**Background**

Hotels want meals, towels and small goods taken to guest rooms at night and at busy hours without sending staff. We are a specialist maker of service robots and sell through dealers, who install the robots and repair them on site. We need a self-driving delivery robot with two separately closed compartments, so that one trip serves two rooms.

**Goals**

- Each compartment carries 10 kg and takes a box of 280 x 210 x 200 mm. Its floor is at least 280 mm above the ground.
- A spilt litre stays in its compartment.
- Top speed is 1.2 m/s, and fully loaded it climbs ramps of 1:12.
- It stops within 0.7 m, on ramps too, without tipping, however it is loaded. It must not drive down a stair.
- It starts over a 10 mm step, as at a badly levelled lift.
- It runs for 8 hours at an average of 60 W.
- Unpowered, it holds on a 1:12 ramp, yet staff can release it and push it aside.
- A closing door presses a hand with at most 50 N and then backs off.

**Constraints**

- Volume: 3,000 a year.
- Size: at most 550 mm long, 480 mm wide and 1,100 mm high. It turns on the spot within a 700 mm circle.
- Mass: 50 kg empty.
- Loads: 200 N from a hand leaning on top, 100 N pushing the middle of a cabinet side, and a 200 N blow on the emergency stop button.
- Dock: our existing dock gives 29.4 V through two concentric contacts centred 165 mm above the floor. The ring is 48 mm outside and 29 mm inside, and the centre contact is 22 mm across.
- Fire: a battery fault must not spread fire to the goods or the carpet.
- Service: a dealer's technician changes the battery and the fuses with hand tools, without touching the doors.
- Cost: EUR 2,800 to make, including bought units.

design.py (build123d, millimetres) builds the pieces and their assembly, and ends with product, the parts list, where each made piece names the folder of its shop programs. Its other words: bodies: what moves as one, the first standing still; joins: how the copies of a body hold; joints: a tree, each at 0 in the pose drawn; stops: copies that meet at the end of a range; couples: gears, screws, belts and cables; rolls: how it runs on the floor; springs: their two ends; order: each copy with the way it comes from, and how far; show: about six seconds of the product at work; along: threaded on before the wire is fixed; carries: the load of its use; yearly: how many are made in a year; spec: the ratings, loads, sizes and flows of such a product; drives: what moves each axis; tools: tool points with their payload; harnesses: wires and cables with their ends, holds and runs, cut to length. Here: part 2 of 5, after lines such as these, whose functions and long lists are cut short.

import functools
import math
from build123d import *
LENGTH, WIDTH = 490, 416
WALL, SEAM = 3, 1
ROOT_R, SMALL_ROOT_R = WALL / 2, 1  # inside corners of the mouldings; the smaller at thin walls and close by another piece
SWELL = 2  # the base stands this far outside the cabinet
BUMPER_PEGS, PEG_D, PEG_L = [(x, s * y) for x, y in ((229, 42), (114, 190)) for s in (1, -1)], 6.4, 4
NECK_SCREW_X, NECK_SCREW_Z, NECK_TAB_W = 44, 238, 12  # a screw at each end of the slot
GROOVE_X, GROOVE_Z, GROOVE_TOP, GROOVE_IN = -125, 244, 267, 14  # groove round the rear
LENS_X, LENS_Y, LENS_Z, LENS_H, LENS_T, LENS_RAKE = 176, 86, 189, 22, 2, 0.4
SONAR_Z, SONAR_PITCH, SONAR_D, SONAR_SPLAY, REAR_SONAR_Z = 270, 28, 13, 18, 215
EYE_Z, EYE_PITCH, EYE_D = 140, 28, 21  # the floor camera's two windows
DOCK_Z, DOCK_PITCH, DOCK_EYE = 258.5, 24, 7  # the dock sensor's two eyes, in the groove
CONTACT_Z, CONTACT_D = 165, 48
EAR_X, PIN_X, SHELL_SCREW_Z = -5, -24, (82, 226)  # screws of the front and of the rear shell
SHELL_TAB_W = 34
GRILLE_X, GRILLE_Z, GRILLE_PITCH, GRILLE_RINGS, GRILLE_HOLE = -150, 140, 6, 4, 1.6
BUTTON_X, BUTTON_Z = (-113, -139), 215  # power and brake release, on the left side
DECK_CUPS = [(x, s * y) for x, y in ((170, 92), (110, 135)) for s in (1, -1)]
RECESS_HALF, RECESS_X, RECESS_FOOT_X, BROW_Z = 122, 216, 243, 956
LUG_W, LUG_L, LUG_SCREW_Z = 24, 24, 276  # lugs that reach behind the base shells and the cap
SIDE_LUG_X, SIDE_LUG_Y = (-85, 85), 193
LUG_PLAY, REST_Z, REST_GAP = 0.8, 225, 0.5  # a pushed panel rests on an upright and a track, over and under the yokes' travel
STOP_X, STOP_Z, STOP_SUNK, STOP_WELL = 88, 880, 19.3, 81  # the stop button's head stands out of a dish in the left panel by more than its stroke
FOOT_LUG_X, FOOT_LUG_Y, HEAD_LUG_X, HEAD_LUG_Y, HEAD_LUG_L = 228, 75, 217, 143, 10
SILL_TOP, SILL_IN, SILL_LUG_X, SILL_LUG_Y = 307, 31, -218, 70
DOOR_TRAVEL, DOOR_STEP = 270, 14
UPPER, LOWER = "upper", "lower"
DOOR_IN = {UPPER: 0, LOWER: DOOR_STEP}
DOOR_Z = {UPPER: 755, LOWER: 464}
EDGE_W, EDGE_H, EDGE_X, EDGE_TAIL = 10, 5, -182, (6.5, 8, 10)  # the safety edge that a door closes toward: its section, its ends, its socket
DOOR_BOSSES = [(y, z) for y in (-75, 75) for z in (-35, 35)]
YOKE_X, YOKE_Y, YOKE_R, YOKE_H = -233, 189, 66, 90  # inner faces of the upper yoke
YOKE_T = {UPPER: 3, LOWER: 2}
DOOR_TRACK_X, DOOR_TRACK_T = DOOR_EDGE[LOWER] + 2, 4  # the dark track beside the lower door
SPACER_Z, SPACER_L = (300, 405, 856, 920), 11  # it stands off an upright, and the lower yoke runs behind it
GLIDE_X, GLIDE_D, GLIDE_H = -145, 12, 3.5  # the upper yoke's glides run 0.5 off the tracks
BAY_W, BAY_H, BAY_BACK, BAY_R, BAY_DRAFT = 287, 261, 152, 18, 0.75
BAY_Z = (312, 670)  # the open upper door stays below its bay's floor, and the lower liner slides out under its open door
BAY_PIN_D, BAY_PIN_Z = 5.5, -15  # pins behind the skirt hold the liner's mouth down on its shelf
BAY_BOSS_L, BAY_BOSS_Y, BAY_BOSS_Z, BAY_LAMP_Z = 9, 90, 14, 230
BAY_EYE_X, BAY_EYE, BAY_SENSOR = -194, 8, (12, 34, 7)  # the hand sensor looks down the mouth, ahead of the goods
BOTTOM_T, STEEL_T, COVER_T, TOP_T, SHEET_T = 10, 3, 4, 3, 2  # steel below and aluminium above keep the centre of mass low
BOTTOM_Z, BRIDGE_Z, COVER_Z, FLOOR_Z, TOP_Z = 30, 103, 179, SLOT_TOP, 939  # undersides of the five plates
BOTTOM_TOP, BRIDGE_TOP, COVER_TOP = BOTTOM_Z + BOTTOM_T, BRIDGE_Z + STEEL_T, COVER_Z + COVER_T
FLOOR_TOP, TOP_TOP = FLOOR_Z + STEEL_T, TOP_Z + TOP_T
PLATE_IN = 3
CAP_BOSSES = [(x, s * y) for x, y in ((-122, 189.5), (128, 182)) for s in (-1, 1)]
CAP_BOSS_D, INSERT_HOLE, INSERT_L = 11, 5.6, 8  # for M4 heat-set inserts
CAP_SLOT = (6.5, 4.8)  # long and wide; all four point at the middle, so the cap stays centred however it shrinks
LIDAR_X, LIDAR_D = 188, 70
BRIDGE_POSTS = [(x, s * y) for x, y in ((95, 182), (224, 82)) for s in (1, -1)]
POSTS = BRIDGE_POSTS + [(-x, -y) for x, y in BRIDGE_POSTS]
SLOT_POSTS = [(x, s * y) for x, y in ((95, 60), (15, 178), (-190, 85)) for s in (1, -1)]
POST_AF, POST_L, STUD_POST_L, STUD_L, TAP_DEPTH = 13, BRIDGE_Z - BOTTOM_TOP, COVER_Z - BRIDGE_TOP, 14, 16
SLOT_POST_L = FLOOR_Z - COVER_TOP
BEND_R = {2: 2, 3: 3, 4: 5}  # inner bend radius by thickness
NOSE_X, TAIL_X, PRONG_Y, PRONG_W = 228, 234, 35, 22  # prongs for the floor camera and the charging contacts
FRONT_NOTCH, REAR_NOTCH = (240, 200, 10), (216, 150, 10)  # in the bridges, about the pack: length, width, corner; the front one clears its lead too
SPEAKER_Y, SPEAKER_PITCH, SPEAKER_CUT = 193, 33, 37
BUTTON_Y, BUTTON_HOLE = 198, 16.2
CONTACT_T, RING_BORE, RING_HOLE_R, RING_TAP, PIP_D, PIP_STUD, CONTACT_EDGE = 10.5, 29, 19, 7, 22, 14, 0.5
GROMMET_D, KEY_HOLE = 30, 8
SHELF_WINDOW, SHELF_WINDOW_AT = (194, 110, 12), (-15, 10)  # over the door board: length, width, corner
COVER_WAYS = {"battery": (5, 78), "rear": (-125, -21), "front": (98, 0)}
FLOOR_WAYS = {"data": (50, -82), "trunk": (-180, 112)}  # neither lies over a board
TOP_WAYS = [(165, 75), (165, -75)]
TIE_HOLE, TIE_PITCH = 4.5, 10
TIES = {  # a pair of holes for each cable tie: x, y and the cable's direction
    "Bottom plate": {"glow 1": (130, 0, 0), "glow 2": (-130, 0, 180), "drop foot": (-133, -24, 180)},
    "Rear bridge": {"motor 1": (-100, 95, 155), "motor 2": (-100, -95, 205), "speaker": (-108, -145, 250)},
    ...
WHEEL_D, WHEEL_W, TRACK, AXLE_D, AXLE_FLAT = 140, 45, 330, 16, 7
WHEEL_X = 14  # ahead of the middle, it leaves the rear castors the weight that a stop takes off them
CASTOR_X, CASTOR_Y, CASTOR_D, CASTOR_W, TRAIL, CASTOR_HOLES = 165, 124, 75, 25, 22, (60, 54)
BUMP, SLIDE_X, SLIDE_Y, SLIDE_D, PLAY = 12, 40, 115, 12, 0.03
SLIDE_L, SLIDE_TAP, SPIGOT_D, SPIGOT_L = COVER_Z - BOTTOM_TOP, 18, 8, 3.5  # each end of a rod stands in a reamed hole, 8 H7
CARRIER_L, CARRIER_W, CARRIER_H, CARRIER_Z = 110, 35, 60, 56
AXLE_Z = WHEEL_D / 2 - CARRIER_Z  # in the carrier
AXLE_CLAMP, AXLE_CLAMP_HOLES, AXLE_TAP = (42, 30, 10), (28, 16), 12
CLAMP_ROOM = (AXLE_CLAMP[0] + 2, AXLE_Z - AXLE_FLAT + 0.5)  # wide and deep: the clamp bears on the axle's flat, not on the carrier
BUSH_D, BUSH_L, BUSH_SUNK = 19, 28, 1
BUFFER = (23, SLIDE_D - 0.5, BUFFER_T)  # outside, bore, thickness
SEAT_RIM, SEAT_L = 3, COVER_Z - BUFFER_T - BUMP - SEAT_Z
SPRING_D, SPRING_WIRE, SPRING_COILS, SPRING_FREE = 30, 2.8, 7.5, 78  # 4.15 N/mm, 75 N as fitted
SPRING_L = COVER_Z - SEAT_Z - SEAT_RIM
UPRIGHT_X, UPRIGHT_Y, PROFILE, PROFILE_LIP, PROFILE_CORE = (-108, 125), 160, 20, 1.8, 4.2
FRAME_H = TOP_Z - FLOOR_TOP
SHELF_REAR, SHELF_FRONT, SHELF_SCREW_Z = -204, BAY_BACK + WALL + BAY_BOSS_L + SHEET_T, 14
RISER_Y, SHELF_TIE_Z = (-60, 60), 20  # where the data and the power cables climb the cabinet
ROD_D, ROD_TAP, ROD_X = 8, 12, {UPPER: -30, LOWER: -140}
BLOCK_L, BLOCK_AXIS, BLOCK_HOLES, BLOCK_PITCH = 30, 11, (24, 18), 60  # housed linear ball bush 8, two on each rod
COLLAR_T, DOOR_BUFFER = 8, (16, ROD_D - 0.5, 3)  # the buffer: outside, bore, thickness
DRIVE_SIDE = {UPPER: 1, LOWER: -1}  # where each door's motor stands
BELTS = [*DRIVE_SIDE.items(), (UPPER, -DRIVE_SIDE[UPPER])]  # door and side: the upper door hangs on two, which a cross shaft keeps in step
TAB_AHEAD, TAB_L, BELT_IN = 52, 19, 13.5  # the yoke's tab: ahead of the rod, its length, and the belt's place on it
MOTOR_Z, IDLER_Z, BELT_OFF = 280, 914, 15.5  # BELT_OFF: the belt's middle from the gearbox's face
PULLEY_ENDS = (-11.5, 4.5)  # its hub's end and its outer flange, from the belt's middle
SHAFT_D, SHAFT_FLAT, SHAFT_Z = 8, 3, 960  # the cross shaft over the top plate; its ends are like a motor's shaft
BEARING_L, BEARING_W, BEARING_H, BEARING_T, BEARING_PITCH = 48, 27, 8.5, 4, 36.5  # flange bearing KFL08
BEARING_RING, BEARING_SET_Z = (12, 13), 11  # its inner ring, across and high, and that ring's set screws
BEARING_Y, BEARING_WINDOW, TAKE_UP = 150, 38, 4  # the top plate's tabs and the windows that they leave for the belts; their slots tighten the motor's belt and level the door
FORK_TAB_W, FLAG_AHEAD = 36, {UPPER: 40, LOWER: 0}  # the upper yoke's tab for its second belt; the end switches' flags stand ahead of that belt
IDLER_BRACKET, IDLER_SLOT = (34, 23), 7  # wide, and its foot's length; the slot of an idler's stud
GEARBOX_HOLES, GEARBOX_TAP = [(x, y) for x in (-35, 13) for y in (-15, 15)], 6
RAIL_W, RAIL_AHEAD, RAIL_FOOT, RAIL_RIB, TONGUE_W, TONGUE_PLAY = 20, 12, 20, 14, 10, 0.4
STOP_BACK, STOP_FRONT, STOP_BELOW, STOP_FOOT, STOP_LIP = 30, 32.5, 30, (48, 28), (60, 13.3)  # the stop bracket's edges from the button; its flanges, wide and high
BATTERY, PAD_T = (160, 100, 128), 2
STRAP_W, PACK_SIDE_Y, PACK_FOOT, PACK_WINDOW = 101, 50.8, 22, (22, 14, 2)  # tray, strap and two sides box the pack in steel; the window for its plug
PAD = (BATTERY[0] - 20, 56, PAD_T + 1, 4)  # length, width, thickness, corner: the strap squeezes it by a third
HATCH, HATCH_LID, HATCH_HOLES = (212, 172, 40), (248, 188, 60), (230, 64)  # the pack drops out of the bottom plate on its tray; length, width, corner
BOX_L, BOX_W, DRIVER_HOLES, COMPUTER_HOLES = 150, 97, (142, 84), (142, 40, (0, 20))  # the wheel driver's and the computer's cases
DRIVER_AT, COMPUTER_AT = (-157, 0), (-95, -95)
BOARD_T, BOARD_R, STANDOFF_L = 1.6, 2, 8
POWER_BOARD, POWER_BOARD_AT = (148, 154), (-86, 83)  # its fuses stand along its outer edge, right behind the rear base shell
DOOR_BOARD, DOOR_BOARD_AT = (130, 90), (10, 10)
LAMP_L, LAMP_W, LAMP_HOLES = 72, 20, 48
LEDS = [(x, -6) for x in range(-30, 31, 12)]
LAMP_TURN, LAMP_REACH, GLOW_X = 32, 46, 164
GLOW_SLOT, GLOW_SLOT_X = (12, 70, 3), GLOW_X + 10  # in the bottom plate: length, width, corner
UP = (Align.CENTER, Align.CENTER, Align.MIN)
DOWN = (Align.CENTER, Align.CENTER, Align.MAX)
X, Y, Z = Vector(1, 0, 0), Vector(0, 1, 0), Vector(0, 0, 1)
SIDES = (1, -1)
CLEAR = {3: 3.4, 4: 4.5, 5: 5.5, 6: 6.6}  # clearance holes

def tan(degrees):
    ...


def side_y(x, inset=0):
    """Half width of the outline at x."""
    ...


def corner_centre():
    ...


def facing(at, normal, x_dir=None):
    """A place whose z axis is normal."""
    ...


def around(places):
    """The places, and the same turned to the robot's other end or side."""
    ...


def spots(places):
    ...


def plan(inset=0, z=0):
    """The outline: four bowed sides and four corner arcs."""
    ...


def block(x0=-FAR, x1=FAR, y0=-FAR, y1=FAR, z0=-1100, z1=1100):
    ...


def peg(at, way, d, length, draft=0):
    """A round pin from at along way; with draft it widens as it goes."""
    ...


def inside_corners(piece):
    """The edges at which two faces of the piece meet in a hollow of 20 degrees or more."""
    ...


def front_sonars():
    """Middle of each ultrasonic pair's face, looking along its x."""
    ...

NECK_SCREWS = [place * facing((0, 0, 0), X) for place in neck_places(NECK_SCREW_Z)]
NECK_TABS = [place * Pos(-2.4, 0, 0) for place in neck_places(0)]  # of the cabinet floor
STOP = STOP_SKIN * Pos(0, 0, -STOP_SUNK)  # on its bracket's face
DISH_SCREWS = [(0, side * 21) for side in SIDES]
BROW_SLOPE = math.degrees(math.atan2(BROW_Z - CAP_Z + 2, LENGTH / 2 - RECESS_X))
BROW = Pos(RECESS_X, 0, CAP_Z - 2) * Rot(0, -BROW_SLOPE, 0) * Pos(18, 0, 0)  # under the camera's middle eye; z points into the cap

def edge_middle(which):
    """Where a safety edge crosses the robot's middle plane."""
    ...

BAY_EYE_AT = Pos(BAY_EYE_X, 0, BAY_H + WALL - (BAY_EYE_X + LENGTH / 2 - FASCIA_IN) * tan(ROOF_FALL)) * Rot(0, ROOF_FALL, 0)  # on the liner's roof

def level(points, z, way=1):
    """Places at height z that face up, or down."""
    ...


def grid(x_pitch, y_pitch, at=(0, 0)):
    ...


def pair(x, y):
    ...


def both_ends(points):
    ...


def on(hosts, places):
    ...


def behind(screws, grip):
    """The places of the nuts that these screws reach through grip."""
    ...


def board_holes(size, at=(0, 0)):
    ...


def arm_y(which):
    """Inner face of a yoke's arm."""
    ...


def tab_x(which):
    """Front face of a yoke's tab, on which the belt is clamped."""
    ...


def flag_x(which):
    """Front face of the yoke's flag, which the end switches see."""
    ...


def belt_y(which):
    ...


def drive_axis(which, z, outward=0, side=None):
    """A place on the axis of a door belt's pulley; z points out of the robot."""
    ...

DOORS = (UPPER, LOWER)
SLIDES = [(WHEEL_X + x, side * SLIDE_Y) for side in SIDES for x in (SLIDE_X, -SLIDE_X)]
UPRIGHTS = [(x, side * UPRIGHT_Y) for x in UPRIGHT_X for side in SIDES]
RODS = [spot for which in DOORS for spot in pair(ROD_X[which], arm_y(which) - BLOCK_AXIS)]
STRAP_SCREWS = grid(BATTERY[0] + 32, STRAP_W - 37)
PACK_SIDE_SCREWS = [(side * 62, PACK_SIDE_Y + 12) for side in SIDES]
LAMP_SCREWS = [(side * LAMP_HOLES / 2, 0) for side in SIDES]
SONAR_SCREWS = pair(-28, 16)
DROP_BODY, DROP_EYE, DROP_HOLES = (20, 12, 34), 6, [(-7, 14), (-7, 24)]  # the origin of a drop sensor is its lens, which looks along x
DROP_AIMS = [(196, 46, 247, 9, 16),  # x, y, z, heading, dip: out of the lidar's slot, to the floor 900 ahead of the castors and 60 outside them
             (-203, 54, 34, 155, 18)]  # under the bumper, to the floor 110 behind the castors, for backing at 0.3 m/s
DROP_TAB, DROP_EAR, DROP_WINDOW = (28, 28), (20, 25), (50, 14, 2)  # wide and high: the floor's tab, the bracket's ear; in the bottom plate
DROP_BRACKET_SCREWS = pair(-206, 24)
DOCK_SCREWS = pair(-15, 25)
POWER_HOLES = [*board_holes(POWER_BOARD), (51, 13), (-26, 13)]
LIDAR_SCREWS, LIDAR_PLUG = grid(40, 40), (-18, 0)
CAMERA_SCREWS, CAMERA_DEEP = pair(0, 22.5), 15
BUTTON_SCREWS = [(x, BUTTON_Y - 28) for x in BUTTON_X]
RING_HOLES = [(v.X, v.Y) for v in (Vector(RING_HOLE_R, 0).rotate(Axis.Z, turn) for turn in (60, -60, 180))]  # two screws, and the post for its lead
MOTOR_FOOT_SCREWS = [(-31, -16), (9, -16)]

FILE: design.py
IDLER_FOOT_SCREWS = [(side * 10, IDLER_BRACKET[1] - 7) for side in SIDES]
BEARING_SCREWS = both_ends([(BEARING_PITCH / 2, 0)])
BEARING_SET_SCREWS = [Rot(0, 0, turn) * facing((SHAFT_D / 2 + 3, 0, BEARING_SET_Z), X) for turn in (-45, -135)]
RAIL_SCREW = (RAIL_FOOT - 7, 0)
IDLER_OFF, IDLER_TIP = 9, 19  # from the belt's middle to the tab that carries the idler, and to its stud's tip

CARRIERS = on([Pos(WHEEL_X, 0)], around([Pos(0, SLIDE_Y, CARRIER_Z)]))
WHEELS = on([Pos(WHEEL_X, 0)], around([facing((0, TRACK / 2, WHEEL_D / 2), (0, 1, 0), (0, 0, -1))]))
AXLE_CLAMPS = on(CARRIERS, [Pos(0, 0, AXLE_Z - AXLE_FLAT - AXLE_CLAMP[2])])
CASTORS = level(both_ends(pair(CASTOR_X, CASTOR_Y)), BRIDGE_Z)
DRIVER = Pos(*DRIVER_AT, BRIDGE_TOP) * Rot(0, 0, 90)
COMPUTER = Pos(*COMPUTER_AT, COVER_TOP + STANDOFF_L)
LIDAR = Pos(LIDAR_X, 0, COVER_TOP)
DROP_LINES = [Pos(x, side * y) * Rot(0, 0, side * heading) for x, y, _, heading, _ in DROP_AIMS for side in SIDES]
DROP_SENSORS = [Pos(x, side * y, z) * Rot(0, 0, side * heading) * Rot(0, dip, 0) for x, y, z, heading, dip in DROP_AIMS for side in SIDES]
DROP_OUT = (1, -1, -1, 1)  # the flank of each that faces away from the robot's middle
DROP_FLANKS = [line * Pos(x, -out * DROP_BODY[1] / 2) * Rot(0, 0, 90 * out) for line, out, x in zip(DROP_LINES, DROP_OUT, (-7, -7, -2, -2))]
DROP_SCREWS = [sensor * facing((x, out * DROP_BODY[1] / 2, z), out * Y) for sensor, out in zip(DROP_SENSORS, DROP_OUT) for x, z in DROP_HOLES]
BAY_SENSORS = [Pos(0, 0, z) * BAY_EYE_AT for z in BAY_Z]
DOCK_SENSOR = Pos(GROOVE_IN - LENGTH / 2, 0, DOCK_Z) * Rot(0, 0, 180)
FLOOR_CAMERA = facing((NOSE_X, 0, EYE_Z), (1, 0, 0), (0, 1, 0))
CONTACTS = facing((-TAIL_X, 0, CONTACT_Z), (-1, 0, 0), (0, -1, 0))
SPEAKER = facing((GRILLE_X, -SPEAKER_Y, GRILLE_Z), (0, -1, 0), (1, 0, 0))
STOP_BRACKET = STOP * Rot(180, 0, 0)  # y up, z into the robot
STOP_FOOT_X = STOP_FOOT[0] / 2 - STOP_BACK
STOP_SCREWS = [facing((STOP_FOOT_X + side * 14, TOP_TOP - STOP_Z, 19), Y) for side in SIDES]  # in the bracket's frame
BUTTONS = [facing((x, BUTTON_Y, BUTTON_Z), (0, 1, 0), (1, 0, 0)) for x in BUTTON_X]
SONARS = front_sonars() + [Pos(-LENGTH / 2 - 0.5, 0, REAR_SONAR_Z) * Rot(0, 0, 180)]
LAMP_TABS = around([Pos(corner_centre().X, side * corner_centre().Y) * Rot(0, 0, side * LAMP_TURN) * Pos(LAMP_REACH, 0) for side in SIDES])
CORNER_LAMPS = on(LAMP_TABS, [facing((0, 0, LENS_Z - LEDS[0][1]), (1, 0, 0), (0, 1, 0))])
BAY_LAMPS = [facing((SHELF_FRONT - SHEET_T + BOARD_T, 0, z + BAY_LAMP_Z), (-1, 0, 0), (0, -1, 0)) for z in BAY_Z]
GLOW_LAMPS = around([facing((GLOW_X, 0, BOTTOM_TOP + SHEET_T + STANDOFF_L + BOARD_T), (0, 0, -1), (0, -1, 0))])
DEPTH_CAMERA = BROW * Pos(0, 0, WALL + 0.5)
SHELVES = [Pos(0, 0, z - WALL - SHEET_T) for z in BAY_Z]
UPRIGHT_HOLES = sorted(z - FLOOR_TOP for z in (*SPACER_Z, *(shelf.position.Z + SHELF_SCREW_Z for shelf in SHELVES)))
DOOR_MOTORS = [drive_axis(which, MOTOR_Z, -BELT_OFF) for which in DOORS]
MOTOR_BRACKETS = [Pos(motor.position.X, motor.position.Y, FLOOR_TOP) * Rot(0, 0, turn) for motor, turn in zip(DOOR_MOTORS, (0, 180))]
IDLERS = [drive_axis(UPPER, MOTOR_Z, side=-DRIVE_SIDE[UPPER]) * Rot(0, 180, 0), drive_axis(LOWER, IDLER_Z)]
IDLER_FOOT = Pos(IDLERS[0].position.X, IDLERS[0].position.Y + IDLER_OFF, FLOOR_TOP)
BEARINGS = [drive_axis(UPPER, SHAFT_Z, BEARING_Y - belt_y(UPPER), side) for side in SIDES]
RAILS = [Pos(flag_x(which) + RAIL_AHEAD, -DRIVE_SIDE[which] * belt_y(which), FLOOR_TOP) for which in DOORS]
FLAG = YOKE_H / 2 - 4  # an end switch just sees the edge of the yoke's flag
SWITCH_Z = {UPPER: (DOOR_Z[UPPER] - DOOR_TRAVEL - FLAG, DOOR_Z[UPPER] + FLAG), LOWER: (DOOR_Z[LOWER] - FLAG, DOOR_Z[LOWER] + DOOR_TRAVEL + FLAG)}
SWITCHES = [rail * facing((0, 0, z - FLOOR_TOP), (1, 0, 0), (0, 0, 1)) for rail, which in zip(RAILS, DOORS) for z in SWITCH_Z[which]]
BLOCKS = [facing((ROD_X[which], side * arm_y(which), DOOR_Z[which] + way * BLOCK_PITCH / 2), (0, -side, 0), (1, 0, 0)) for which in DOORS for side in SIDES for way in (-1, 1)]
GLIDES = [facing((GLIDE_X, side * YOKE_Y, DOOR_Z[UPPER] + way * BLOCK_PITCH / 2), (0, -side, 0)) for side in SIDES for way in SIDES]
SPACERS = [facing((UPRIGHT_X[0], side * (UPRIGHT_Y + PROFILE / 2), z), (0, side, 0), Z) for z in SPACER_Z for side in SIDES]
CLAMPS = [facing((tab_x(which), side * belt_y(which), DOOR_Z[which]), (1, 0, 0), (0, 0, -side)) for which, side in BELTS]
CLAMP_SCREWS = [(side * 9, 6) for side in SIDES]  # between the belt and the yoke's arm


# ================================================================ Sheet metal
def fold(width, t, length, angle=90, r=None):
    """A bend that starts along +x at the origin and turns up, and length of flat after it."""
    r = r or BEND_R[t]
    with BuildPart() as bent:
        with BuildSketch(Plane.YZ):
            Rectangle(width, t, align=(Align.CENTER, Align.MIN))
        revolve(axis=Axis((0, 0, r + t), (0, -1, 0)), revolution_arc=angle)
        with Locations(Pos(0, 0, r + t) * Rot(0, -angle, 0) * Pos(0, 0, -r - t)):
            Box(length, width, t, align=(Align.MIN, Align.CENTER, Align.MIN))
    return bent.part


def flange(place, width, t, height, down=False, angle=90, window=None):
    """Bends a flange out of the plate in hand, with a relief at each end. place: where its outer face meets the plate's, x pointing outward."""
    setback = (BEND_R[t] + t) * tan(angle / 2)
    root = place * Pos(-setback, 0, t / 2) * Rot(180 * down, 0, 0) * Pos(0, 0, -t / 2)
    half = width / 2
    add(root * (block(-t, window or height + 10, -half - t, half + t, -0.1, t + 0.1) - block(-2 * t, 0, -half, half)), mode=Mode.SUBTRACT)
    add(root * fold(width, t, height - setback, angle))


def edge(x, y, turn, z=0):
    return Pos(x, y, z) * Rot(0, 0, turn)


def bore(places, d, depth=12):
    """Holes through the sheet in hand, along the z axis of each place."""
    with Locations(*places):
        Cylinder(d / 2, depth, mode=Mode.SUBTRACT)


def tie_holes(plate):
    bore(on([edge(*spot) for spot in TIES[plate].values()], level(pair(0, TIE_PITCH / 2), 0)), TIE_HOLE, 2 * BOTTOM_T)


def shell_tab(side):
    """Behind the base shells' seam."""
    x = (EAR_X + PIN_X) / 2
    return edge(x, side * (side_y(x, WALL - SWELL) - 0.16), side * 90.8)


def shell_screws(x, heights=SHELL_SCREW_Z):
    return [facing((x, side * (side_y(x, -SWELL) + 0.02), z), (-tan(0.8), side, 0)) for side in SIDES for z in heights]


def shell_nuts(x):
    """Behind the cover plate's legs, then behind the cabinet floor's tabs."""
    return [nut for z, t in zip(SHELL_SCREW_Z, (COVER_T, STEEL_T)) for side, screw in zip(SIDES, shell_screws(x, [z]))
            for nut in behind([screw], t - (screw.inverse() * shell_tab(side)).position.Z)]


PANEL_TABS = [place for side in SIDES for place in (*[edge(x, side * SIDE_LUG_Y, side * 90) for x in SIDE_LUG_X], edge(FOOT_LUG_X, side * FOOT_LUG_Y, 0), edge(SILL_LUG_X, side * SILL_LUG_Y, 180))]
PANEL_SCREWS = [facing((x, side * (SIDE_LUG_Y + WALL), LUG_SCREW_Z), (0, side, 0)) for side in SIDES for x in SIDE_LUG_X]
PANEL_SCREWS += [facing((FOOT_LUG_X + WALL, side * FOOT_LUG_Y, LUG_SCREW_Z), (1, 0, 0)) for side in SIDES]
PANEL_SCREWS += [facing((SILL_LUG_X - 2.47, side * SILL_LUG_Y, LUG_SCREW_Z), (-1, 0, 0)) for side in SIDES]
SHELF_SCREWS = [facing((x, y + math.copysign(PROFILE / 2, y), SHELF_SCREW_Z), (0, y, 0), (1, 0, 0)) for x, y in UPRIGHTS]  # from outside, through the uprights
SHELF_NUTS = behind(SHELF_SCREWS, PROFILE + SHEET_T)
LINER_SCREWS = [facing((SHELF_FRONT, side * BAY_BOSS_Y, BAY_BOSS_Z + WALL + SHEET_T), (1, 0, 0)) for side in SIDES]
PRONG_SCREWS = [(side * PRONG_Y, 0) for side in SIDES]
BASE_SCREWS = spots(on([Pos(*POWER_BOARD_AT)], level(POWER_HOLES, 0)) + on([COMPUTER], level(grid(*COMPUTER_HOLES), 0)))  # of the power board and the computer, which come out sideways
KEY_WAYS = [(x, y) for x, y in BASE_SCREWS if y < BAY_W / 2]  # a key reaches them from the lower bay, and the other two from the side
FOOT_SCREWS = spots(on(MOTOR_BRACKETS, level(MOTOR_FOOT_SCREWS, 0)) + on(RAILS, level([RAIL_SCREW], 0)) + on([IDLER_FOOT], level(IDLER_FOOT_SCREWS, 0)))


def make_bottom_plate():
    with BuildPart() as plate:
        with BuildSketch():
            add(plan(PLATE_IN))
            with Locations(*spots(CASTORS)):
                Circle(CASTOR_D / 2 + TRAIL + 2.5, mode=Mode.SUBTRACT)
            with Locations(*pair(WHEEL_X, TRACK / 2)):
                RectangleRounded(WHEEL_D + 4, WHEEL_W + 11, 6, mode=Mode.SUBTRACT)
            with Locations(*pair(WHEEL_X, SLIDE_Y + 10)):  # a wheel drops out with its axle and clamp
                RectangleRounded(CLAMP_ROOM[0] + 2, 60, 4, mode=Mode.SUBTRACT)
            RectangleRounded(*HATCH, mode=Mode.SUBTRACT)
            with Locations(*map(shell_tab, SIDES)):  # the cover plate's legs lean here when a shell is kicked
                Rectangle(2 * COVER_T + 1.2, SHELL_TAB_W + 2, mode=Mode.SUBTRACT)
            with Locations(*both_ends([(LENGTH / 2 - PLATE_IN, 0)])):  # for the strip switches' tails
                RectangleRounded(30, 12, 2, mode=Mode.SUBTRACT)
            with Locations(*both_ends([(GLOW_SLOT_X, 0)])):
                RectangleRounded(*GLOW_SLOT, mode=Mode.SUBTRACT)
            with Locations(*on(DROP_LINES[2:], [Pos(2, 0)])):
                RectangleRounded(*DROP_WINDOW, mode=Mode.SUBTRACT)
        extrude(amount=BOTTOM_T)
        for points, d in ((POSTS + both_ends(BUMPER_PEGS), CLEAR[6]), (SLIDES, SPIGOT_D), (grid(*HATCH_HOLES), 5), (DROP_BRACKET_SCREWS, 4), (spots(on(GLOW_LAMPS, level(LAMP_SCREWS, 0))), 3)):
            bore(level(points, BOTTOM_T / 2), d)
        tie_holes("Bottom plate")
    return plate.part


def make_battery_tray():
    with BuildPart() as tray:
        with BuildSketch():
            RectangleRounded(*HATCH_LID)
        extrude(amount=STEEL_T)
        bore(level(grid(*HATCH_HOLES), 0), CLEAR[5])
        bore(level(STRAP_SCREWS + both_ends(PACK_SIDE_SCREWS), 0), CLEAR[4])
    return tray.part


def bridge(prong_x, screw_z, notch):
    """The plate over one end's two castors, with two prongs at its middle."""
    with BuildPart() as plate:
        with BuildSketch() as outline:
            add(plan(2 * PLATE_IN))
            split(bisect_by=Plane.YZ.offset(WHEEL_X + WHEEL_D / 2 + 2))
            RectangleRounded(*notch, mode=Mode.SUBTRACT)
            fillet(outline.vertices().group_by(Axis.X)[0], 4)
        extrude(amount=STEEL_T)
        bore(level(BRIDGE_POSTS, 0), CLEAR[6])
        bore(on(level(pair(CASTOR_X, CASTOR_Y), 0), level(grid(*CASTOR_HOLES), 0)), CLINCH[6][0])
        for side in SIDES:
            flange(edge(prong_x, side * PRONG_Y, 0), PRONG_W, STEEL_T, screw_z + 8 - BRIDGE_Z)
            bore([facing((prong_x, side * PRONG_Y, screw_z - BRIDGE_Z), (1, 0, 0))], CLINCH[4][0])
    return plate.part


def make_front_bridge():
    return bridge(NOSE_X, EYE_Z, FRONT_NOTCH)


def make_rear_bridge():
    speaker = Pos(0, 0, -BRIDGE_Z) * SPEAKER
    with BuildPart() as plate:
        add(bridge(TAIL_X, CONTACT_Z, REAR_NOTCH), rotation=(0, 0, 180))
        bore(level(spots(on([DRIVER], level(grid(*DRIVER_HOLES), 0))), 0), 3)
        flange(edge(GRILLE_X, -SPEAKER_Y, -90), 48, STEEL_T, GRILLE_Z + 24 - BRIDGE_Z)
        tie_holes("Rear bridge")
        bore([speaker], SPEAKER_CUT)
        bore(on([speaker], level(grid(SPEAKER_PITCH, SPEAKER_PITCH), 0)), 3)
    return plate.part


def make_cover_plate():
    own = [Pos(0, 0, -COVER_Z)]
    with BuildPart() as plate:
        with BuildSketch():
            add(plan(PLATE_IN))
            with Locations((-LENGTH / 2, 0)):  # for the charging contacts
                RectangleRounded(28, CONTACT_D + 6, 4, mode=Mode.SUBTRACT)
        extrude(amount=COVER_T)
        for tab in LAMP_TABS:
            add(tab * block(-BEND_R[COVER_T] - COVER_T, 60, -110, 110), mode=Mode.SUBTRACT)
            flange(tab, LAMP_HOLES + 14, COVER_T, 26)
        for side in SIDES:
            flange(shell_tab(side), SHELL_TAB_W, COVER_T, COVER_TOP - BOTTOM_Z, down=True)
        bore(level(POSTS + SLOT_POSTS, 0), CLEAR[6])
        bore(level(SLIDES, 0), SPIGOT_D)
        bore(level(COVER_WAYS.values(), 0), GROMMET_D)
        tie_holes("Cover plate")
        bore(on([Pos(LIDAR_X, 0)], level(LIDAR_SCREWS, 0)), CLEAR[4])
        bore(on([Pos(LIDAR_X, 0)], level([LIDAR_PLUG], 0)), 18)
        bore(level(DECK_CUPS + BUTTON_SCREWS, 0), 4)
        bore(level(BASE_SCREWS + spots(on(SONARS[3:], level(SONAR_SCREWS, 0))), 0), 3)
        bore(on(own, on(CORNER_LAMPS, level(LAMP_SCREWS, 0))), 3)
        bore(on(own, shell_screws(EAR_X, SHELL_SCREW_Z[:1])), CLINCH[5][0], 16)
        bore(on(own, shell_screws(PIN_X, SHELL_SCREW_Z[:1])), CLINCH[4][0], 16)
    return plate.part

def make_cabinet_floor():
    own = [Pos(0, 0, -FLOOR_Z)]
    tall = LUG_SCREW_Z + 8 - FLOOR_Z
    with BuildPart() as plate:
        with BuildSketch():
            add(plan(PLATE_IN))
            split(bisect_by=Plane.YZ.offset(GROOVE_X + 5))
            add(plan(GROOVE_IN + 2 * WALL))
        extrude(amount=STEEL_T)
        for place in PANEL_TABS:
            flange(place, LUG_W, STEEL_T, tall)
        for side in SIDES:
            flange(shell_tab(side), SHELL_TAB_W, STEEL_T, FLOOR_TOP - SHELL_SCREW_Z[1] + 9, down=True)
        for place in NECK_TABS:
            flange(place, NECK_TAB_W, STEEL_T, FLOOR_TOP - NECK_SCREW_Z + 6, down=True, window=24)
        for place in DROP_FLANKS[:2]:  # the sensor hangs in the window that its tab leaves
            flange(place, DROP_TAB[0], STEEL_T, DROP_TAB[1], window=DROP_TAB[1] + 4)
        bore(on(own, NECK_SCREWS + behind(DROP_SCREWS[:4], DROP_BODY[1])), 3)
        bore(level(DECK_CUPS + KEY_WAYS, 0), KEY_HOLE)
        bore(level(SLOT_POSTS, 0), CLEAR[6])
        bore(level(UPRIGHTS, 0), CLEAR[5])
        bore(level(RODS, 0), CLEAR[4])
        bore(level(FLOOR_WAYS.values(), 0), GROMMET_D)
        tie_holes("Cabinet floor")
        bore(level(FOOT_SCREWS, 0), CLINCH[4][0])
        bore(level(board_holes(DOOR_BOARD, DOOR_BOARD_AT) + spots(on(SONARS[:3], level(SONAR_SCREWS, 0)) + on([DOCK_SENSOR], level(DOCK_SCREWS, 0))), 0), 3)
        bore(on(own, PANEL_SCREWS + shell_screws(PIN_X, SHELL_SCREW_Z[1:])), CLINCH[4][0], 14)
        bore(on(own, shell_screws(EAR_X, SHELL_SCREW_Z[1:])), CLINCH[5][0], 14)
    return plate.part


def make_top_plate():
    own = [Pos(0, 0, -TOP_Z)]
    back = (own[0] * DEPTH_CAMERA * Pos(0, 0, CAMERA_DEEP)).position
    with BuildPart() as plate:
        with BuildSketch():
            add(plan(WALL + 1))
            with Locations((LENGTH / 2, 0)):  # for the brow
                RectangleRounded(80, 2 * RECESS_HALF + 8, 6, mode=Mode.SUBTRACT)
            with Locations((-40, 0)):
                RectangleRounded(280, 190, 30, mode=Mode.SUBTRACT)
            with Locations((BAY_EYE_X + 10, 0)):  # for the upper bay's sensor
                RectangleRounded(36, BAY_SENSOR[1] + 6, 3, mode=Mode.SUBTRACT)
            with Locations((edge_middle(UPPER), 0)):
                Rectangle(EDGE_TAIL[0] + 0.6, EDGE_TAIL[1] + 0.6, mode=Mode.SUBTRACT)
            with Locations(*[spot for x in SIDE_LUG_X for spot in pair(x, SIDE_LUG_Y + WALL / 2)]):
                Rectangle(LUG_W + 2 * LUG_PLAY, WALL + LUG_PLAY, mode=Mode.SUBTRACT)
            with Locations(*pair(HEAD_LUG_X + WALL / 2, HEAD_LUG_Y)):
                Rectangle(WALL + LUG_PLAY, LUG_W + 2 * LUG_PLAY, mode=Mode.SUBTRACT)
            with Locations(*spots(on(RAILS, [Pos(SHEET_T / 2, 0)]))):
                Rectangle(SHEET_T + TONGUE_PLAY, TONGUE_W + 2 * TONGUE_PLAY, mode=Mode.SUBTRACT)
            with Locations(*[edge(x, y, math.degrees(math.atan2(y, x))) for x, y in CAP_BOSSES]):
                SlotOverall(*CAP_SLOT, mode=Mode.SUBTRACT)
        extrude(amount=TOP_T)
        flange(edge(back.X - back.Z / tan(BROW_SLOPE), 0, 0), 60, TOP_T, back.Z / math.sin(math.radians(BROW_SLOPE)) + 7, angle=BROW_SLOPE)
        bore(on(own, on([DEPTH_CAMERA], level(CAMERA_SCREWS, CAMERA_DEEP))), CLEAR[3], 8)
        stud = own[0] * drive_axis(LOWER, IDLER_Z, IDLER_OFF)  # the idler's stud rides in a slot, to tighten the belt
        flange(edge(stud.position.X, stud.position.Y, -90 * DRIVE_SIDE[LOWER]), 26, TOP_T, TOP_TOP - IDLER_Z + 12, down=True, window=48)
        with BuildSketch(Plane(stud)):
            SlotCenterToCenter(IDLER_SLOT, CLEAR[5], rotation=90)
        extrude(amount=TOP_T, mode=Mode.SUBTRACT)
        for side, seat in zip(SIDES, on(own, BEARINGS)):
            flange(edge(seat.position.X, seat.position.Y, 90 * side), BEARING_L, TOP_T, seat.position.Z + BEARING_W / 2, window=BEARING_WINDOW)
            with BuildSketch(Plane(seat)):
                SlotCenterToCenter(TAKE_UP, SHAFT_D + 2, rotation=90)
                with Locations(*BEARING_SCREWS):
                    SlotCenterToCenter(TAKE_UP, CLEAR[4], rotation=90)
            extrude(amount=-TOP_T, mode=Mode.SUBTRACT)
        bore(level(UPRIGHTS, 0), CLEAR[5])
        bore(level(RODS + spots(on([STOP_BRACKET], STOP_SCREWS)), 0), CLEAR[4])
        bore(level(TOP_WAYS, 0), GROMMET_D)
        tie_holes("Top plate")
    return plate.part


def make_shelf():
    half = UPRIGHT_Y - PROFILE / 2
    with BuildPart() as shelf:
        with BuildSketch():
            with Locations(((SHELF_FRONT + SHELF_REAR) / 2, 0)):
                RectangleRounded(SHELF_FRONT - SHELF_REAR - 8, 2 * half - 8, 8)
            with Locations(SHELF_WINDOW_AT):
                RectangleRounded(*SHELF_WINDOW, mode=Mode.SUBTRACT)
        extrude(amount=SHEET_T)
        for side in SIDES:
            flange(edge(-10, side * half, side * 90), 310, SHEET_T, SHELF_SCREW_Z + 9)
        flange(edge(SHELF_FRONT, 0, 0), 220, SHEET_T, 32)
        flange(edge(SHELF_REAR, 0, 180), 220, SHEET_T, 20, down=True)
        bore(SHELF_NUTS, CLINCH[5][0])
        bore(level(KEY_WAYS + [(x, y) for x, y in SLOT_POSTS if abs(y) < half], 0), KEY_HOLE)
        bore(LINER_SCREWS, 4.2)
        bore([facing((SHELF_REAR, side * BAY_BOSS_Y, BAY_PIN_Z + WALL + SHEET_T), X) for side in SIDES], CLEAR[6])
        bore([facing((SHELF_FRONT, y + side * TIE_PITCH / 2, SHELF_TIE_Z), (1, 0, 0)) for y in RISER_Y for side in SIDES], TIE_HOLE)
    return shelf.part


def strip(plane, corners, t, width):
    """A strip bent along a line through corners, which runs in the middle of its thickness; a corner's third number is an inner radius of its own."""
    with BuildPart() as bent:
        with BuildSketch(plane) as section:
            points = [Vector(corner[:2]) for corner in corners]
            normals = [(b - a).normalized().rotate(Axis.Z, 90) * (t / 2) for a, b in zip(points, points[1:])]
            shifts = [a + b for a, b in zip([Vector(), *normals], [*normals, Vector()])]
            with BuildLine():
                Polyline(*[p + s for p, s in zip(points, shifts)], *[p - s for p, s in zip(points[::-1], shifts[::-1])], close=True)
            make_face()
            for k in range(1, len(points) - 1):
                r = corners[k][2] if len(corners[k]) > 2 else BEND_R[t]
                inward = shifts[k] * math.copysign(1, normals[k - 1].cross(normals[k]).Z)
                fillet(section.vertices().sort_by_distance(points[k] + inward)[0], r)
                fillet(section.vertices().sort_by_distance(points[k] - inward)[0], r + t)
        extrude(amount=width / 2, both=True)
    return bent.part


def yoke(which):
    """Carries a door across the rear, and reaches forward on both sides to its ball bushes."""
    t = YOKE_T[which]
    back, arm, tip = YOKE_X + DOOR_IN[which] - t / 2, arm_y(which) + t / 2, arm_y(which) - TAB_L
    left, right = ([(x - t / 2, side * tip), (x - t / 2, side * arm), (back, side * arm, YOKE_R - DOOR_IN[which])] for side, x in zip(SIDES, (tab_x(which), flag_x(which))))
    own, k = [Pos(0, 0, -DOOR_Z[which])], DOORS.index(which)
    with BuildPart() as bent:
        add(strip(Plane.XY, left + right[::-1], t, YOKE_H))
        if which == UPPER:  # its right arm is forked: the second belt's tab lies between two flags
            add(block(x0=tab_x(which), y1=0, z0=-FORK_TAB_W / 2 - t, z1=FORK_TAB_W / 2 + t), mode=Mode.SUBTRACT)
            flange(facing((tab_x(which), -arm - t / 2, 0), Y, X), FORK_TAB_W, t, TAB_L + t)
        bore([facing((back, y, z), (1, 0, 0)) for y, z in DOOR_BOSSES], CLEAR[3])
        bore(on(own, on(BLOCKS[4 * k:4 * k + 4], level(grid(*BLOCK_HOLES), 0)) + (GLIDES if which == UPPER else [])), CLEAR[4])
        bore(on(own, on([clamp for clamp, (leaf, _) in zip(CLAMPS, BELTS) if leaf == which], level(CLAMP_SCREWS, 0))), CLINCH[3][0], 2 * t)
    return bent.part


def make_upper_yoke():
    return yoke(UPPER)


def make_lower_yoke():
    return yoke(LOWER)


def make_battery_strap():
    x, top = BATTERY[0] / 2 + 1 + SHEET_T / 2, BATTERY[2] + PAD_T + SHEET_T / 2
    half = [(x + PACK_FOOT, SHEET_T / 2), (x, SHEET_T / 2), (x, top)]
    with BuildPart() as strap:
        add(strip(Plane.XZ, half + [(-u, z) for u, z in half[::-1]], SHEET_T, STRAP_W))
        bore(level(STRAP_SCREWS, 0), CLEAR[4])
    return strap.part


def make_battery_side():
    """Drawn on the left, and turned round for the right."""
    y, t = PACK_SIDE_Y + SHEET_T / 2, SHEET_T / 2
    with BuildPart() as side:
        add(strip(Plane.YZ, [(PACK_SIDE_Y + PACK_FOOT - SHEET_T, t), (y, t), (y, BATTERY[2] + PAD_T + SHEET_T)], SHEET_T, BATTERY[0] + 2 + 2 * SHEET_T))
        bore(level(PACK_SIDE_SCREWS, 0), CLEAR[4])
    return side.part


def make_left_battery_side():
    with BuildPart() as side:
        add(make_battery_side())
        with BuildSketch(Plane(SOCKETS["Battery"]["out"][1])):
            RectangleRounded(*PACK_WINDOW)
        extrude(amount=2 * SHEET_T, mode=Mode.SUBTRACT)
    return side.part


def make_drop_bracket():
    """Holds both rear drop sensors in their windows, between the castors' sweeps."""
    setback, (width, height) = BEND_R[STEEL_T] + STEEL_T, DROP_EAR
    roots = on(DROP_FLANKS[2:], [Pos(-setback, 0)])
    with BuildPart() as bracket:
        with BuildSketch():
            Polygon(*spots(on(roots, level(pair(0, -width / 2), 0))), align=None)
        extrude(amount=STEEL_T)
        add([root * fold(width, STEEL_T, height - setback) for root in roots])
        bore(on([Pos(0, 0, -BOTTOM_TOP)], behind(DROP_SCREWS[4:], DROP_BODY[1])), 3)
        bore(level(DROP_BRACKET_SCREWS, 0), CLEAR[4])
    return bracket.part


def make_switch_rail():
    """An angle, screwed down at its foot; its tongue is free to slide in the top plate. One rail serves either door: it has the holes of both."""
    t, shoulder, rib_foot = SHEET_T / 2, FRAME_H - 2, 12
    with BuildPart() as rail:
        add(strip(Plane.XZ, [(RAIL_FOOT, t), (t, t), (t, shoulder)], SHEET_T, RAIL_W))
        flange(facing((0, RAIL_W / 2 + BEND_R[SHEET_T] + SHEET_T, (shoulder + rib_foot) / 2), X, Y), shoulder - rib_foot, SHEET_T, RAIL_RIB)
        with BuildSketch(Plane.YZ) as tongue:
            with Locations((0, shoulder + 5)):
                Rectangle(TONGUE_W, 10)
            chamfer(tongue.vertices().group_by(Axis.Y)[-1], 2)
        extrude(amount=SHEET_T)
        bore(level([RAIL_SCREW], 0), CLEAR[4])
        bore([facing((0, 0, z - FLOOR_TOP), (1, 0, 0)) for which in DOORS for z in SWITCH_Z[which]], 8.3)
    return rail.part


def make_door_track():
    """x runs forward and y up, as in the robot."""
    front, foot, head = UPRIGHT_X[0] + PROFILE / 2, SPACER_Z[0] - 10, SPACER_Z[-1] + 10
    with BuildPart() as track:
        with BuildSketch():
            with Locations(((DOOR_TRACK_X + front) / 2, (foot + head) / 2)):
                RectangleRounded(front - DOOR_TRACK_X, head - foot, 3)
            with Locations(*[(UPRIGHT_X[0], z) for z in SPACER_Z]):
                Circle(CLEAR[5] / 2, mode=Mode.SUBTRACT)
        extrude(amount=DOOR_TRACK_T)
    return track.part


def make_motor_bracket():
    """The gearbox lies over the foot, its shaft through the upright at x = 0."""
    t, shaft = STEEL_T / 2, facing((0, 0, MOTOR_Z - FLOOR_TOP), (0, 1, 0), (1, 0, 0))
    with BuildPart() as bracket:
        add(strip(Plane.YZ.offset(-11), [(-26, t), (t, t), (t, MOTOR_Z - FLOOR_TOP + 22)], STEEL_T, 60))
        bore([shaft], 14)
        bore(on([shaft], level(GEARBOX_HOLES, 0)) + level(MOTOR_FOOT_SCREWS, 0), CLEAR[4])
    return bracket.part


def make_idler_bracket():
    """Holds the idler of the upper door's second belt; the stud rides in a slot, to tighten the belt."""
    t, (width, foot), height = STEEL_T / 2, IDLER_BRACKET, MOTOR_Z - FLOOR_TOP
    with BuildPart() as bracket:
        add(strip(Plane.YZ, [(foot, t), (t, t), (t, height + 12)], STEEL_T, width))
        with BuildSketch(Plane.XZ):
            with Locations((0, height)):
                SlotCenterToCenter(IDLER_SLOT, CLEAR[5], rotation=90)
        extrude(amount=-STEEL_T, mode=Mode.SUBTRACT)
        bore(level(IDLER_FOOT_SCREWS, 0), CLEAR[4])
    return bracket.part


def make_button_bracket():
    t = STEEL_T / 2
    with BuildPart() as bracket:
        add(strip(Plane.YZ.offset(sum(BUTTON_X) / 2), [(BUTTON_Y - 38, t), (BUTTON_Y - t, t), (BUTTON_Y - t, BUTTON_Z - COVER_TOP + 14)], STEEL_T, 50))
        bore(on([Pos(0, 0, -COVER_TOP)], BUTTONS), BUTTON_HOLE)
        bore(level(BUTTON_SCREWS, 0), CLEAR[4])
    return bracket.part


def make_stop_bracket():
    """Hangs from the top plate; under a blow its lip bears on the upright."""
    top, setback = TOP_Z - STOP_Z, BEND_R[STEEL_T] + STEEL_T
    with BuildPart() as bracket:
        with BuildSketch():
            with Locations((-STOP_BACK, -STOP_BELOW)):
                Rectangle(STOP_BACK + STOP_FRONT - setback, STOP_BELOW + top - setback, align=Align.MIN)
        extrude(amount=STEEL_T)
        flange(edge(STOP_FOOT_X, top, 90), STOP_FOOT[0], STEEL_T, STOP_FOOT[1])
        flange(edge(STOP_FRONT, STOP_LIP[0] / 2 - STOP_BELOW, 0), STOP_LIP[0], STEEL_T, STOP_LIP[1])
        bore(level([(0, 0)], 0), BUTTON_HOLE)
        bore(level(DISH_SCREWS, 0), 3)
        bore(STOP_SCREWS, 4)
    return bracket.part


# ================================================================ Turned, milled and small moulded pieces
PITCH = {3: 0.5, 4: 0.7, 5: 0.8, 6: 1}


def tapped(places, d, depth):
    """Blind tapped holes into the piece in hand, against the z axis of each place, drilled three pitches deeper."""
    core = d - PITCH[d]
    with Locations(*places):
        Cylinder(d / 2, depth, align=DOWN, mode=Mode.SUBTRACT)
        Cylinder(core / 2, depth + 3 * PITCH[d], align=DOWN, mode=Mode.SUBTRACT)
        with Locations(Pos(0, 0, -depth - 3 * PITCH[d]) * Rot(180, 0, 0)):
            Cone(core / 2, 0, core / 2 * tan(20), align=UP, mode=Mode.SUBTRACT)


def bar_ends(length):
    return level([(0, 0)], length) + level([(0, 0)], 0, -1)


def hex_post(length):
    with BuildPart() as post:
        with BuildSketch():
            RegularPolygon(POST_AF / 2, 6, major_radius=False)
        extrude(amount=length)
        tapped(bar_ends(length), 6, TAP_DEPTH)
    return post.part


def make_post():
    return hex_post(POST_L)


def make_slot_post():
    return hex_post(SLOT_POST_L)


def stud(d, length):
    """A threaded stud below z = 0, with a relief under its shoulder."""
    r, neck = d / 2, d / 2 - 0.7 * PITCH[d]
    with BuildPart() as threaded:
        with BuildSketch(Plane.XZ):
            Polygon((0, 0), (0, -length), (r - 0.7, -length), (r, 0.7 - length), (r, -2), (neck, -2), (neck, 0), align=None)
        revolve(axis=Axis.Z)
    return threaded.part


def make_stud_post():
    with BuildPart() as post:
        with BuildSketch():
            RegularPolygon(POST_AF / 2, 6, major_radius=False)
        extrude(amount=STUD_POST_L)
        add(stud(6, STUD_L))
        tapped(bar_ends(STUD_POST_L)[:1], 6, TAP_DEPTH)
    return post.part


def rod(d, length, thread):
    with BuildPart() as bar:
        Cylinder(d / 2, length, align=UP)
        chamfer(bar.edges().filter_by(GeomType.CIRCLE), 0.5)
        tapped(bar_ends(length), thread, ROD_TAP)
    return bar.part


def make_slide_rod():
    """Ground shaft 12 h6, with a spigot at each end."""
    with BuildPart() as bar:
        Cylinder(SLIDE_D / 2, SLIDE_L, align=UP)
        chamfer(bar.edges().filter_by(GeomType.CIRCLE), 0.5)
        with Locations((0, 0, SLIDE_L / 2)):
            Cylinder((SPIGOT_D - PLAY) / 2, SLIDE_L + 2 * SPIGOT_L)
        rims = bar.edges().filter_by(GeomType.CIRCLE).sort_by(Axis.Z)
        chamfer([rims[0], rims[-1]], 0.5)
        tapped(on([Pos(0, 0, -SPIGOT_L)], bar_ends(SLIDE_L + 2 * SPIGOT_L)), 5, SLIDE_TAP)
    return bar.part


def make_track_spacer():
    with BuildPart() as spacer:
        with BuildSketch():
            RegularPolygon(POST_AF / 2, 6, major_radius=False)
            Circle(5 / 2, mode=Mode.SUBTRACT)  # tapped M5
        extrude(amount=SPACER_L)
    return spacer.part


def make_door_rod():
    return rod(ROD_D, FRAME_H, 4)  # ground shaft 8 h6


SHAFT_L, SHAFT_FLAT_L = 2 * (belt_y(UPPER) + PULLEY_ENDS[1]), PULLEY_ENDS[1] - PULLEY_ENDS[0]


def make_cross_shaft():
    """Bright bar 8 h9, with a flat for a pulley's set screw at each end."""
    with BuildPart() as shaft:
        Cylinder(SHAFT_D / 2, SHAFT_L)
        chamfer(shaft.edges().filter_by(GeomType.CIRCLE), 0.5)
        with Locations(*[(SHAFT_FLAT, 0, side * (SHAFT_L - SHAFT_FLAT_L) / 2) for side in SIDES]):
            Box(SHAFT_D, SHAFT_D, SHAFT_FLAT_L, align=(Align.MIN, Align.CENTER, Align.CENTER), mode=Mode.SUBTRACT)
    return shaft.part


def profile_outline():
    """Profile 20 x 20, slot 6."""
    h = PROFILE / 2
    half = [(h, 1 - h), (h, -3.1), (h - PROFILE_LIP, -3.1), (h - PROFILE_LIP, -5.5), (h - 3.5, -5.5), (h - 6.5, -2.5)]
    side = half + [(x, -y) for x, y in half[::-1]]
    return [(round(v.X, 3), round(v.Y, 3)) for turn in range(0, 360, 90) for v in (Vector(p).rotate(Axis.Z, turn) for p in side)]


def make_upright():
    """Cross holes set the heights of the shelves and the tracks; one upright serves all four corners."""
    with BuildPart() as upright:
        with BuildSketch():
            Polygon(*profile_outline(), align=None)
            Circle(PROFILE_CORE / 2, mode=Mode.SUBTRACT)
        extrude(amount=FRAME_H)
        with Locations(*bar_ends(FRAME_H)):
            Cylinder(2.5, TAP_DEPTH, align=DOWN, mode=Mode.SUBTRACT)
        bore([facing((0, 0, z), Y) for z in UPRIGHT_HOLES], CLEAR[5], PROFILE)
    return upright.part


def make_carrier():
    """Sits on a hub motor's axle, whose seat is open downward, and slides on two rods."""
    with BuildPart() as carrier:
        Box(CARRIER_L, CARRIER_W, CARRIER_H, align=UP)
        with GridLocations(2 * SLIDE_X, 0, 2, 1):
            Cylinder(BUSH_D / 2, CARRIER_H, align=UP, mode=Mode.SUBTRACT)  # H7, for the ball bushes
        with Locations((0, 0, AXLE_Z)):
            Cylinder(AXLE_D / 2, CARRIER_W, rotation=(90, 0, 0), mode=Mode.SUBTRACT)
        chamfer(carrier.edges().filter_by(GeomType.CIRCLE).sort_by(Axis.Y)[1:], 0.5)
        for wide, deep in (CLAMP_ROOM, (AXLE_D, AXLE_Z)):
            Box(wide, CARRIER_W, deep, align=UP, mode=Mode.SUBTRACT)
        tapped(level(grid(*AXLE_CLAMP_HOLES), CLAMP_ROOM[1], -1), 5, AXLE_TAP)
    return carrier.part


def make_axle_clamp():
    """Its screws draw it up against the axle's flat, which takes the motor's torque."""
    with BuildPart() as clamp:
        Box(*AXLE_CLAMP, align=UP)
        with GridLocations(*AXLE_CLAMP_HOLES, 2, 2):
            Hole(CLEAR[5] / 2)
    return clamp.part


def turned(*profile):
    """A piece of revolution about z through (r, z)."""
    with BuildPart() as piece:
        with BuildSketch(Plane.XZ):
            with BuildLine():
                Polyline(*profile, close=True)
            make_face()
        revolve(axis=Axis.Z)
    return piece.part


def tube(outer, inner, z0, z1):
    return turned((inner / 2, z0), (outer / 2, z0), (outer / 2, z1), (inner / 2, z1))


def make_spring():
    return tube(SPRING_D, SPRING_D - 2 * SPRING_WIRE, 0, SPRING_L)


def make_spring_seat():
    """Centres the spring; its long sleeve meets the upper buffer at full bump."""
    r, inside, rod_r = SPRING_D / 2 + 1, SPRING_D / 2 - SPRING_WIRE - 0.2, SLIDE_D / 2 + 0.25
    return turned((9.5, 0), (r, 0), (r, SEAT_RIM), (inside, SEAT_RIM), (inside - 0.2, 7), (9, 9), (8.4, SEAT_L), (rod_r, SEAT_L), (rod_r + 0.4, 7), (9.4, 4.5))


def make_buffer():
    return tube(*BUFFER[:2], 0, BUFFER[2])


def make_door_buffer():
    return tube(*DOOR_BUFFER[:2], 0, DOOR_BUFFER[2])


def make_battery_pad():
    length, width, t, r = PAD
    with BuildPart() as pad:
        with BuildSketch():
            RectangleRounded(length, width, r)
        extrude(amount=t)
    return pad.part


def make_contact_holder():
    with BuildPart() as holder:
        with BuildSketch():
            Circle(CONTACT_D / 2)
            SlotCenterToCenter(2 * PRONG_Y, 16)
        extrude(amount=WALL)
        add(turned((PIP_D / 2 + 0.2, WALL), (RING_BORE / 2 - 0.2, WALL), (RING_BORE / 2 - 0.4, WALL + CONTACT_T - 1), (PIP_D / 2 + 0.4, WALL + CONTACT_T - 1)))
        fillet(inside_corners(holder.part), ROOT_R)
        bore(level([(0, 0)], 0), CLEAR[5])
        bore(level(RING_HOLES[:2], 0), CLEAR[3])
        bore(level(RING_HOLES[2:], 0), 7.5)  # the post bears on the copper itself
        bore(level(PRONG_SCREWS, 0), CLEAR[4])
    return holder.part


def make_ring_contact():
    with BuildPart() as contact:
        add(tube(CONTACT_D, RING_BORE, 0, CONTACT_T))
        back, *_, front = contact.faces().sort_by(Axis.Z)
        chamfer(front.edges() + back.outer_wire().edges(), CONTACT_EDGE)
        chamfer(contact.faces().sort_by(Axis.Z)[0].inner_wires().edges(), ROOT_R)  # clears the root of the holder's wall
        tapped(level(RING_HOLES, 0, -1), 3, RING_TAP)
    return contact.part


def make_centre_contact():
    with BuildPart() as contact:
        Cylinder(PIP_D / 2, CONTACT_T, align=UP)
        chamfer(contact.edges().sort_by(Axis.Z)[-1], CONTACT_EDGE)
        chamfer(contact.edges().sort_by(Axis.Z)[0], ROOT_R)  # clears the root of the holder's wall
        add(stud(5, PIP_STUD))
    return contact.part


# ================================================================ Standard parts
CLINCH = {3: (4.2, 6.3, 1.5), 4: (5.4, 7.9, 2), 5: (6.4, 8.7, 2), 6: (8.7, 11, 4)}  # shank, body, height
NUTS = {"ISO10511 M4": (4, 7, 3.2, 1.8), "ISO7040 M5": (5, 8, 4.7, 1.5), "ISO4035 M5": (5, 8, 2.5), "ISO4035 M8x1": (8, 13, 4)}  # thread, across flats, height, nylon ring


def make_button_screw(d, length):
    """ISO 7380."""
    r, k = {3: 5.7, 4: 7.6, 5: 9.5, 6: 10.5}[d] / 2, 0.55 * d
    with BuildPart() as screw:
        with BuildSketch(Plane.XZ):
            with BuildLine():
                Polyline((0.45 * r, k), (0, k), (0, -length), (0.38 * d, -length), (d / 2, 0.12 * d - length), (d / 2, 0), (r, 0), (r, 0.15 * k))
                RadiusArc((r, 0.15 * k), (0.45 * r, k), -1.4 * r)
            make_face()
        revolve(axis=Axis.Z)
        with BuildSketch(Plane.XY.offset(k)):
            RegularPolygon({3: 2, 4: 2.5, 5: 3, 6: 4}[d] / 2, 6, major_radius=False)
        extrude(amount=-0.6 * k, mode=Mode.SUBTRACT)
    return screw.part


def make_flanged_screw(length):
    """ISO 7380-2, M5."""
    with BuildPart() as screw:
        add(make_button_screw(5, length))
        Cylinder(11.8 / 2, 1, align=UP)
    return screw.part


def make_tapping_screw(d, length):
    r, k = 0.95 * d, 0.83 * d
    with BuildPart() as screw:
        add(turned((0, -length), (0.1 * d, -length), (d / 2, 0.8 * d - length), (d / 2, 0), (r, 0), (r, 0.58 * k), (0.65 * r, k), (0, k)))
        with BuildSketch(Plane.XY.offset(k)):
            Rectangle(d, 0.2 * d)
            Rectangle(0.2 * d, d)
        extrude(amount=-0.5 * k, mode=Mode.SUBTRACT)
    return screw.part


def make_nut(d, across, height, nylon=0):
    with BuildPart() as nut:
        with BuildSketch():
            RegularPolygon(across / 2, 6, major_radius=False)
            Circle(d / 2, mode=Mode.SUBTRACT)
        extrude(amount=height)
        if nylon:
            add(turned((d / 2, height), (0.47 * across, height), (0.4 * across, height + nylon), (d / 2, height + nylon)))
    return nut.part


def make_set_screw(d, length):
    with BuildPart() as screw:
        Cylinder(d / 2, length, align=DOWN)
        chamfer(screw.edges().filter_by(GeomType.CIRCLE), 0.6)
        with BuildSketch():
            RegularPolygon(d / 4, 6, major_radius=False)
        extrude(amount=-d / 2, mode=Mode.SUBTRACT)
    return screw.part


@functools.cache
def make_fastener(name):
    if name in NUTS:
        return make_nut(*NUTS[name])
    standard, size = name.split()
    d, *length = map(float, size.lstrip("M").split("x"))
    if standard == "CLINCH":
        shank, body, height = CLINCH[d]
        return turned((d / 2, -0.9), (shank / 2, -0.9), (shank / 2, 0), (body / 2, 0), (body / 2, height), (d / 2, height))
    if standard == "INSERT":
        return tube(d + 1, d, -length[0], 0)
    return {"ISO7380": make_button_screw, "TAPPING": make_tapping_screw, "ISO4026": make_set_screw}[standard](d, *length)

def make_standoff(length):
    with BuildPart() as standoff:
        Cylinder(3.245, length, align=UP)
        chamfer(standoff.edges().filter_by(GeomType.CIRCLE), 0.44)
        with BuildSketch():
            RegularPolygon(2.75, 6, major_radius=False, rotation=30)
        extrude(amount=length, mode=Mode.INTERSECT)
        with Locations((0, 0, length)):
            Cylinder(1.5, 6, align=DOWN, mode=Mode.SUBTRACT)
        add(turned((0, 0), (1.175, 0), (1.175, -0.75), (1.5, -0.75), (1.5, -5.7), (1.2, -6), (0, -6)))
    return standoff.part


def make_cap_insert():
    return tube(INSERT_HOLE, 4, -INSERT_L, 0)  # without the knurls that melt into the boss


def make_glide():
    """Its ribbed stem is pressed into the yoke."""
    r, stem, t = GLIDE_D / 2, CLEAR[4] / 2 + 0.05, YOKE_T[UPPER]
    return turned((0, -t), (stem - 0.4, -t), (stem, 0.6 - t), (stem, 0), (r, 0), (r, GLIDE_H - 1.5), (r - 2.5, GLIDE_H), (0, GLIDE_H))


def make_grommet(hole, t):
    """A nylon snap bushing, slit into four barbed fingers; the sheet lies from z = -t to 0."""
    r = hole / 2 - 0.05
    with BuildPart() as grommet:
        add(turned((r - 1.5, 0), (r - 1.5, 1), (r - 0.9, 1.6), (r + 1, 1.6), (r + 1.6, 1), (r + 1.6, 0), (r, 0), (r, -t), (r + 0.45, -t), (r - 0.3, -t - 3), (r - 1, -t - 3), (r - 1, -0.5)))
        with PolarLocations(r, 4):
            Box(4, hole / 8, t + 4, align=DOWN, mode=Mode.SUBTRACT)
    return grommet.part


def make_hole_plug():
    """Shuts a key hole; the sheet lies from z = -STEEL_T to 0."""
    r, t = KEY_HOLE / 2 + 0.05, STEEL_T
    return turned((0, 1.5), (r + 1, 1.5), (r + 2, 0.7), (r + 2, 0), (r, 0), (r, -t), (r - 0.6, -t - 2), (r - 1.8, -t - 2), (r - 1.8, 0), (0, 0))


def make_bush():
    """Compact linear ball bush 12 x 19 x 28, ISO 10285 series 1; its drawn cup is sold oversize for an H7 bore."""
    with BuildPart() as bush:
        add(tube(BUSH_D, SLIDE_D + PLAY, -BUSH_SUNK - BUSH_L, -BUSH_SUNK))
        chamfer(bush.edges().filter_by(GeomType.CIRCLE), 0.6)
    return bush.part


def make_collar():
    """DIN 705 A, for the door rod; its set screw lies along x."""
    with BuildPart() as collar:
        add(tube(2 * ROD_D, ROD_D + PLAY, -COLLAR_T / 2, COLLAR_T / 2))
        chamfer(collar.edges().filter_by(GeomType.CIRCLE), 0.4)
        add(peg((0, 0, 0), X, 4, ROD_D + 1), mode=Mode.SUBTRACT)
    return collar.part


def make_ball_bush():
    with BuildPart() as housing:
        Box(34, BLOCK_L, 18, align=UP)
        Box(18, BLOCK_L, 22, align=UP)
        with Locations((0, 0, BLOCK_AXIS)):
            Cylinder((ROD_D + PLAY) / 2, BLOCK_L, rotation=(90, 0, 0), mode=Mode.SUBTRACT)
        chamfer(housing.edges().filter_by(GeomType.CIRCLE), 0.8)
        with GridLocations(*BLOCK_HOLES, 2, 2):
            Cylinder(2, 8, align=UP, mode=Mode.SUBTRACT)
    return housing.part


def make_shaft_bearing():
    """KFL08: the housing with the outer ring, which aligns itself in it; its flange is drawn as a bar."""
    with BuildPart() as housing:
        with BuildSketch():
            SlotOverall(BEARING_L, BEARING_L - BEARING_PITCH)
        extrude(amount=BEARING_T)
        Cylinder(BEARING_W / 2, BEARING_H, align=UP)
        Hole((BEARING_RING[0] + 0.05) / 2)
        bore(level(BEARING_SCREWS, 0), 4.8)
    return housing.part


def make_bearing_ring():
    with BuildPart() as inner:
        add(tube(BEARING_RING[0], SHAFT_D + PLAY, 1, BEARING_RING[1]))
        chamfer(inner.edges().filter_by(GeomType.CIRCLE), 0.3)
        bore(BEARING_SET_SCREWS, 3, SHAFT_D)
    return inner.part


# ================================================================ Bought units but for their faces
AXLE_SHOULDER = SLIDE_Y + CARRIER_W / 2 - TRACK / 2
AXLE_END = AXLE_SHOULDER - CARRIER_W
HUB_BEARING_Z = (-28, 10)
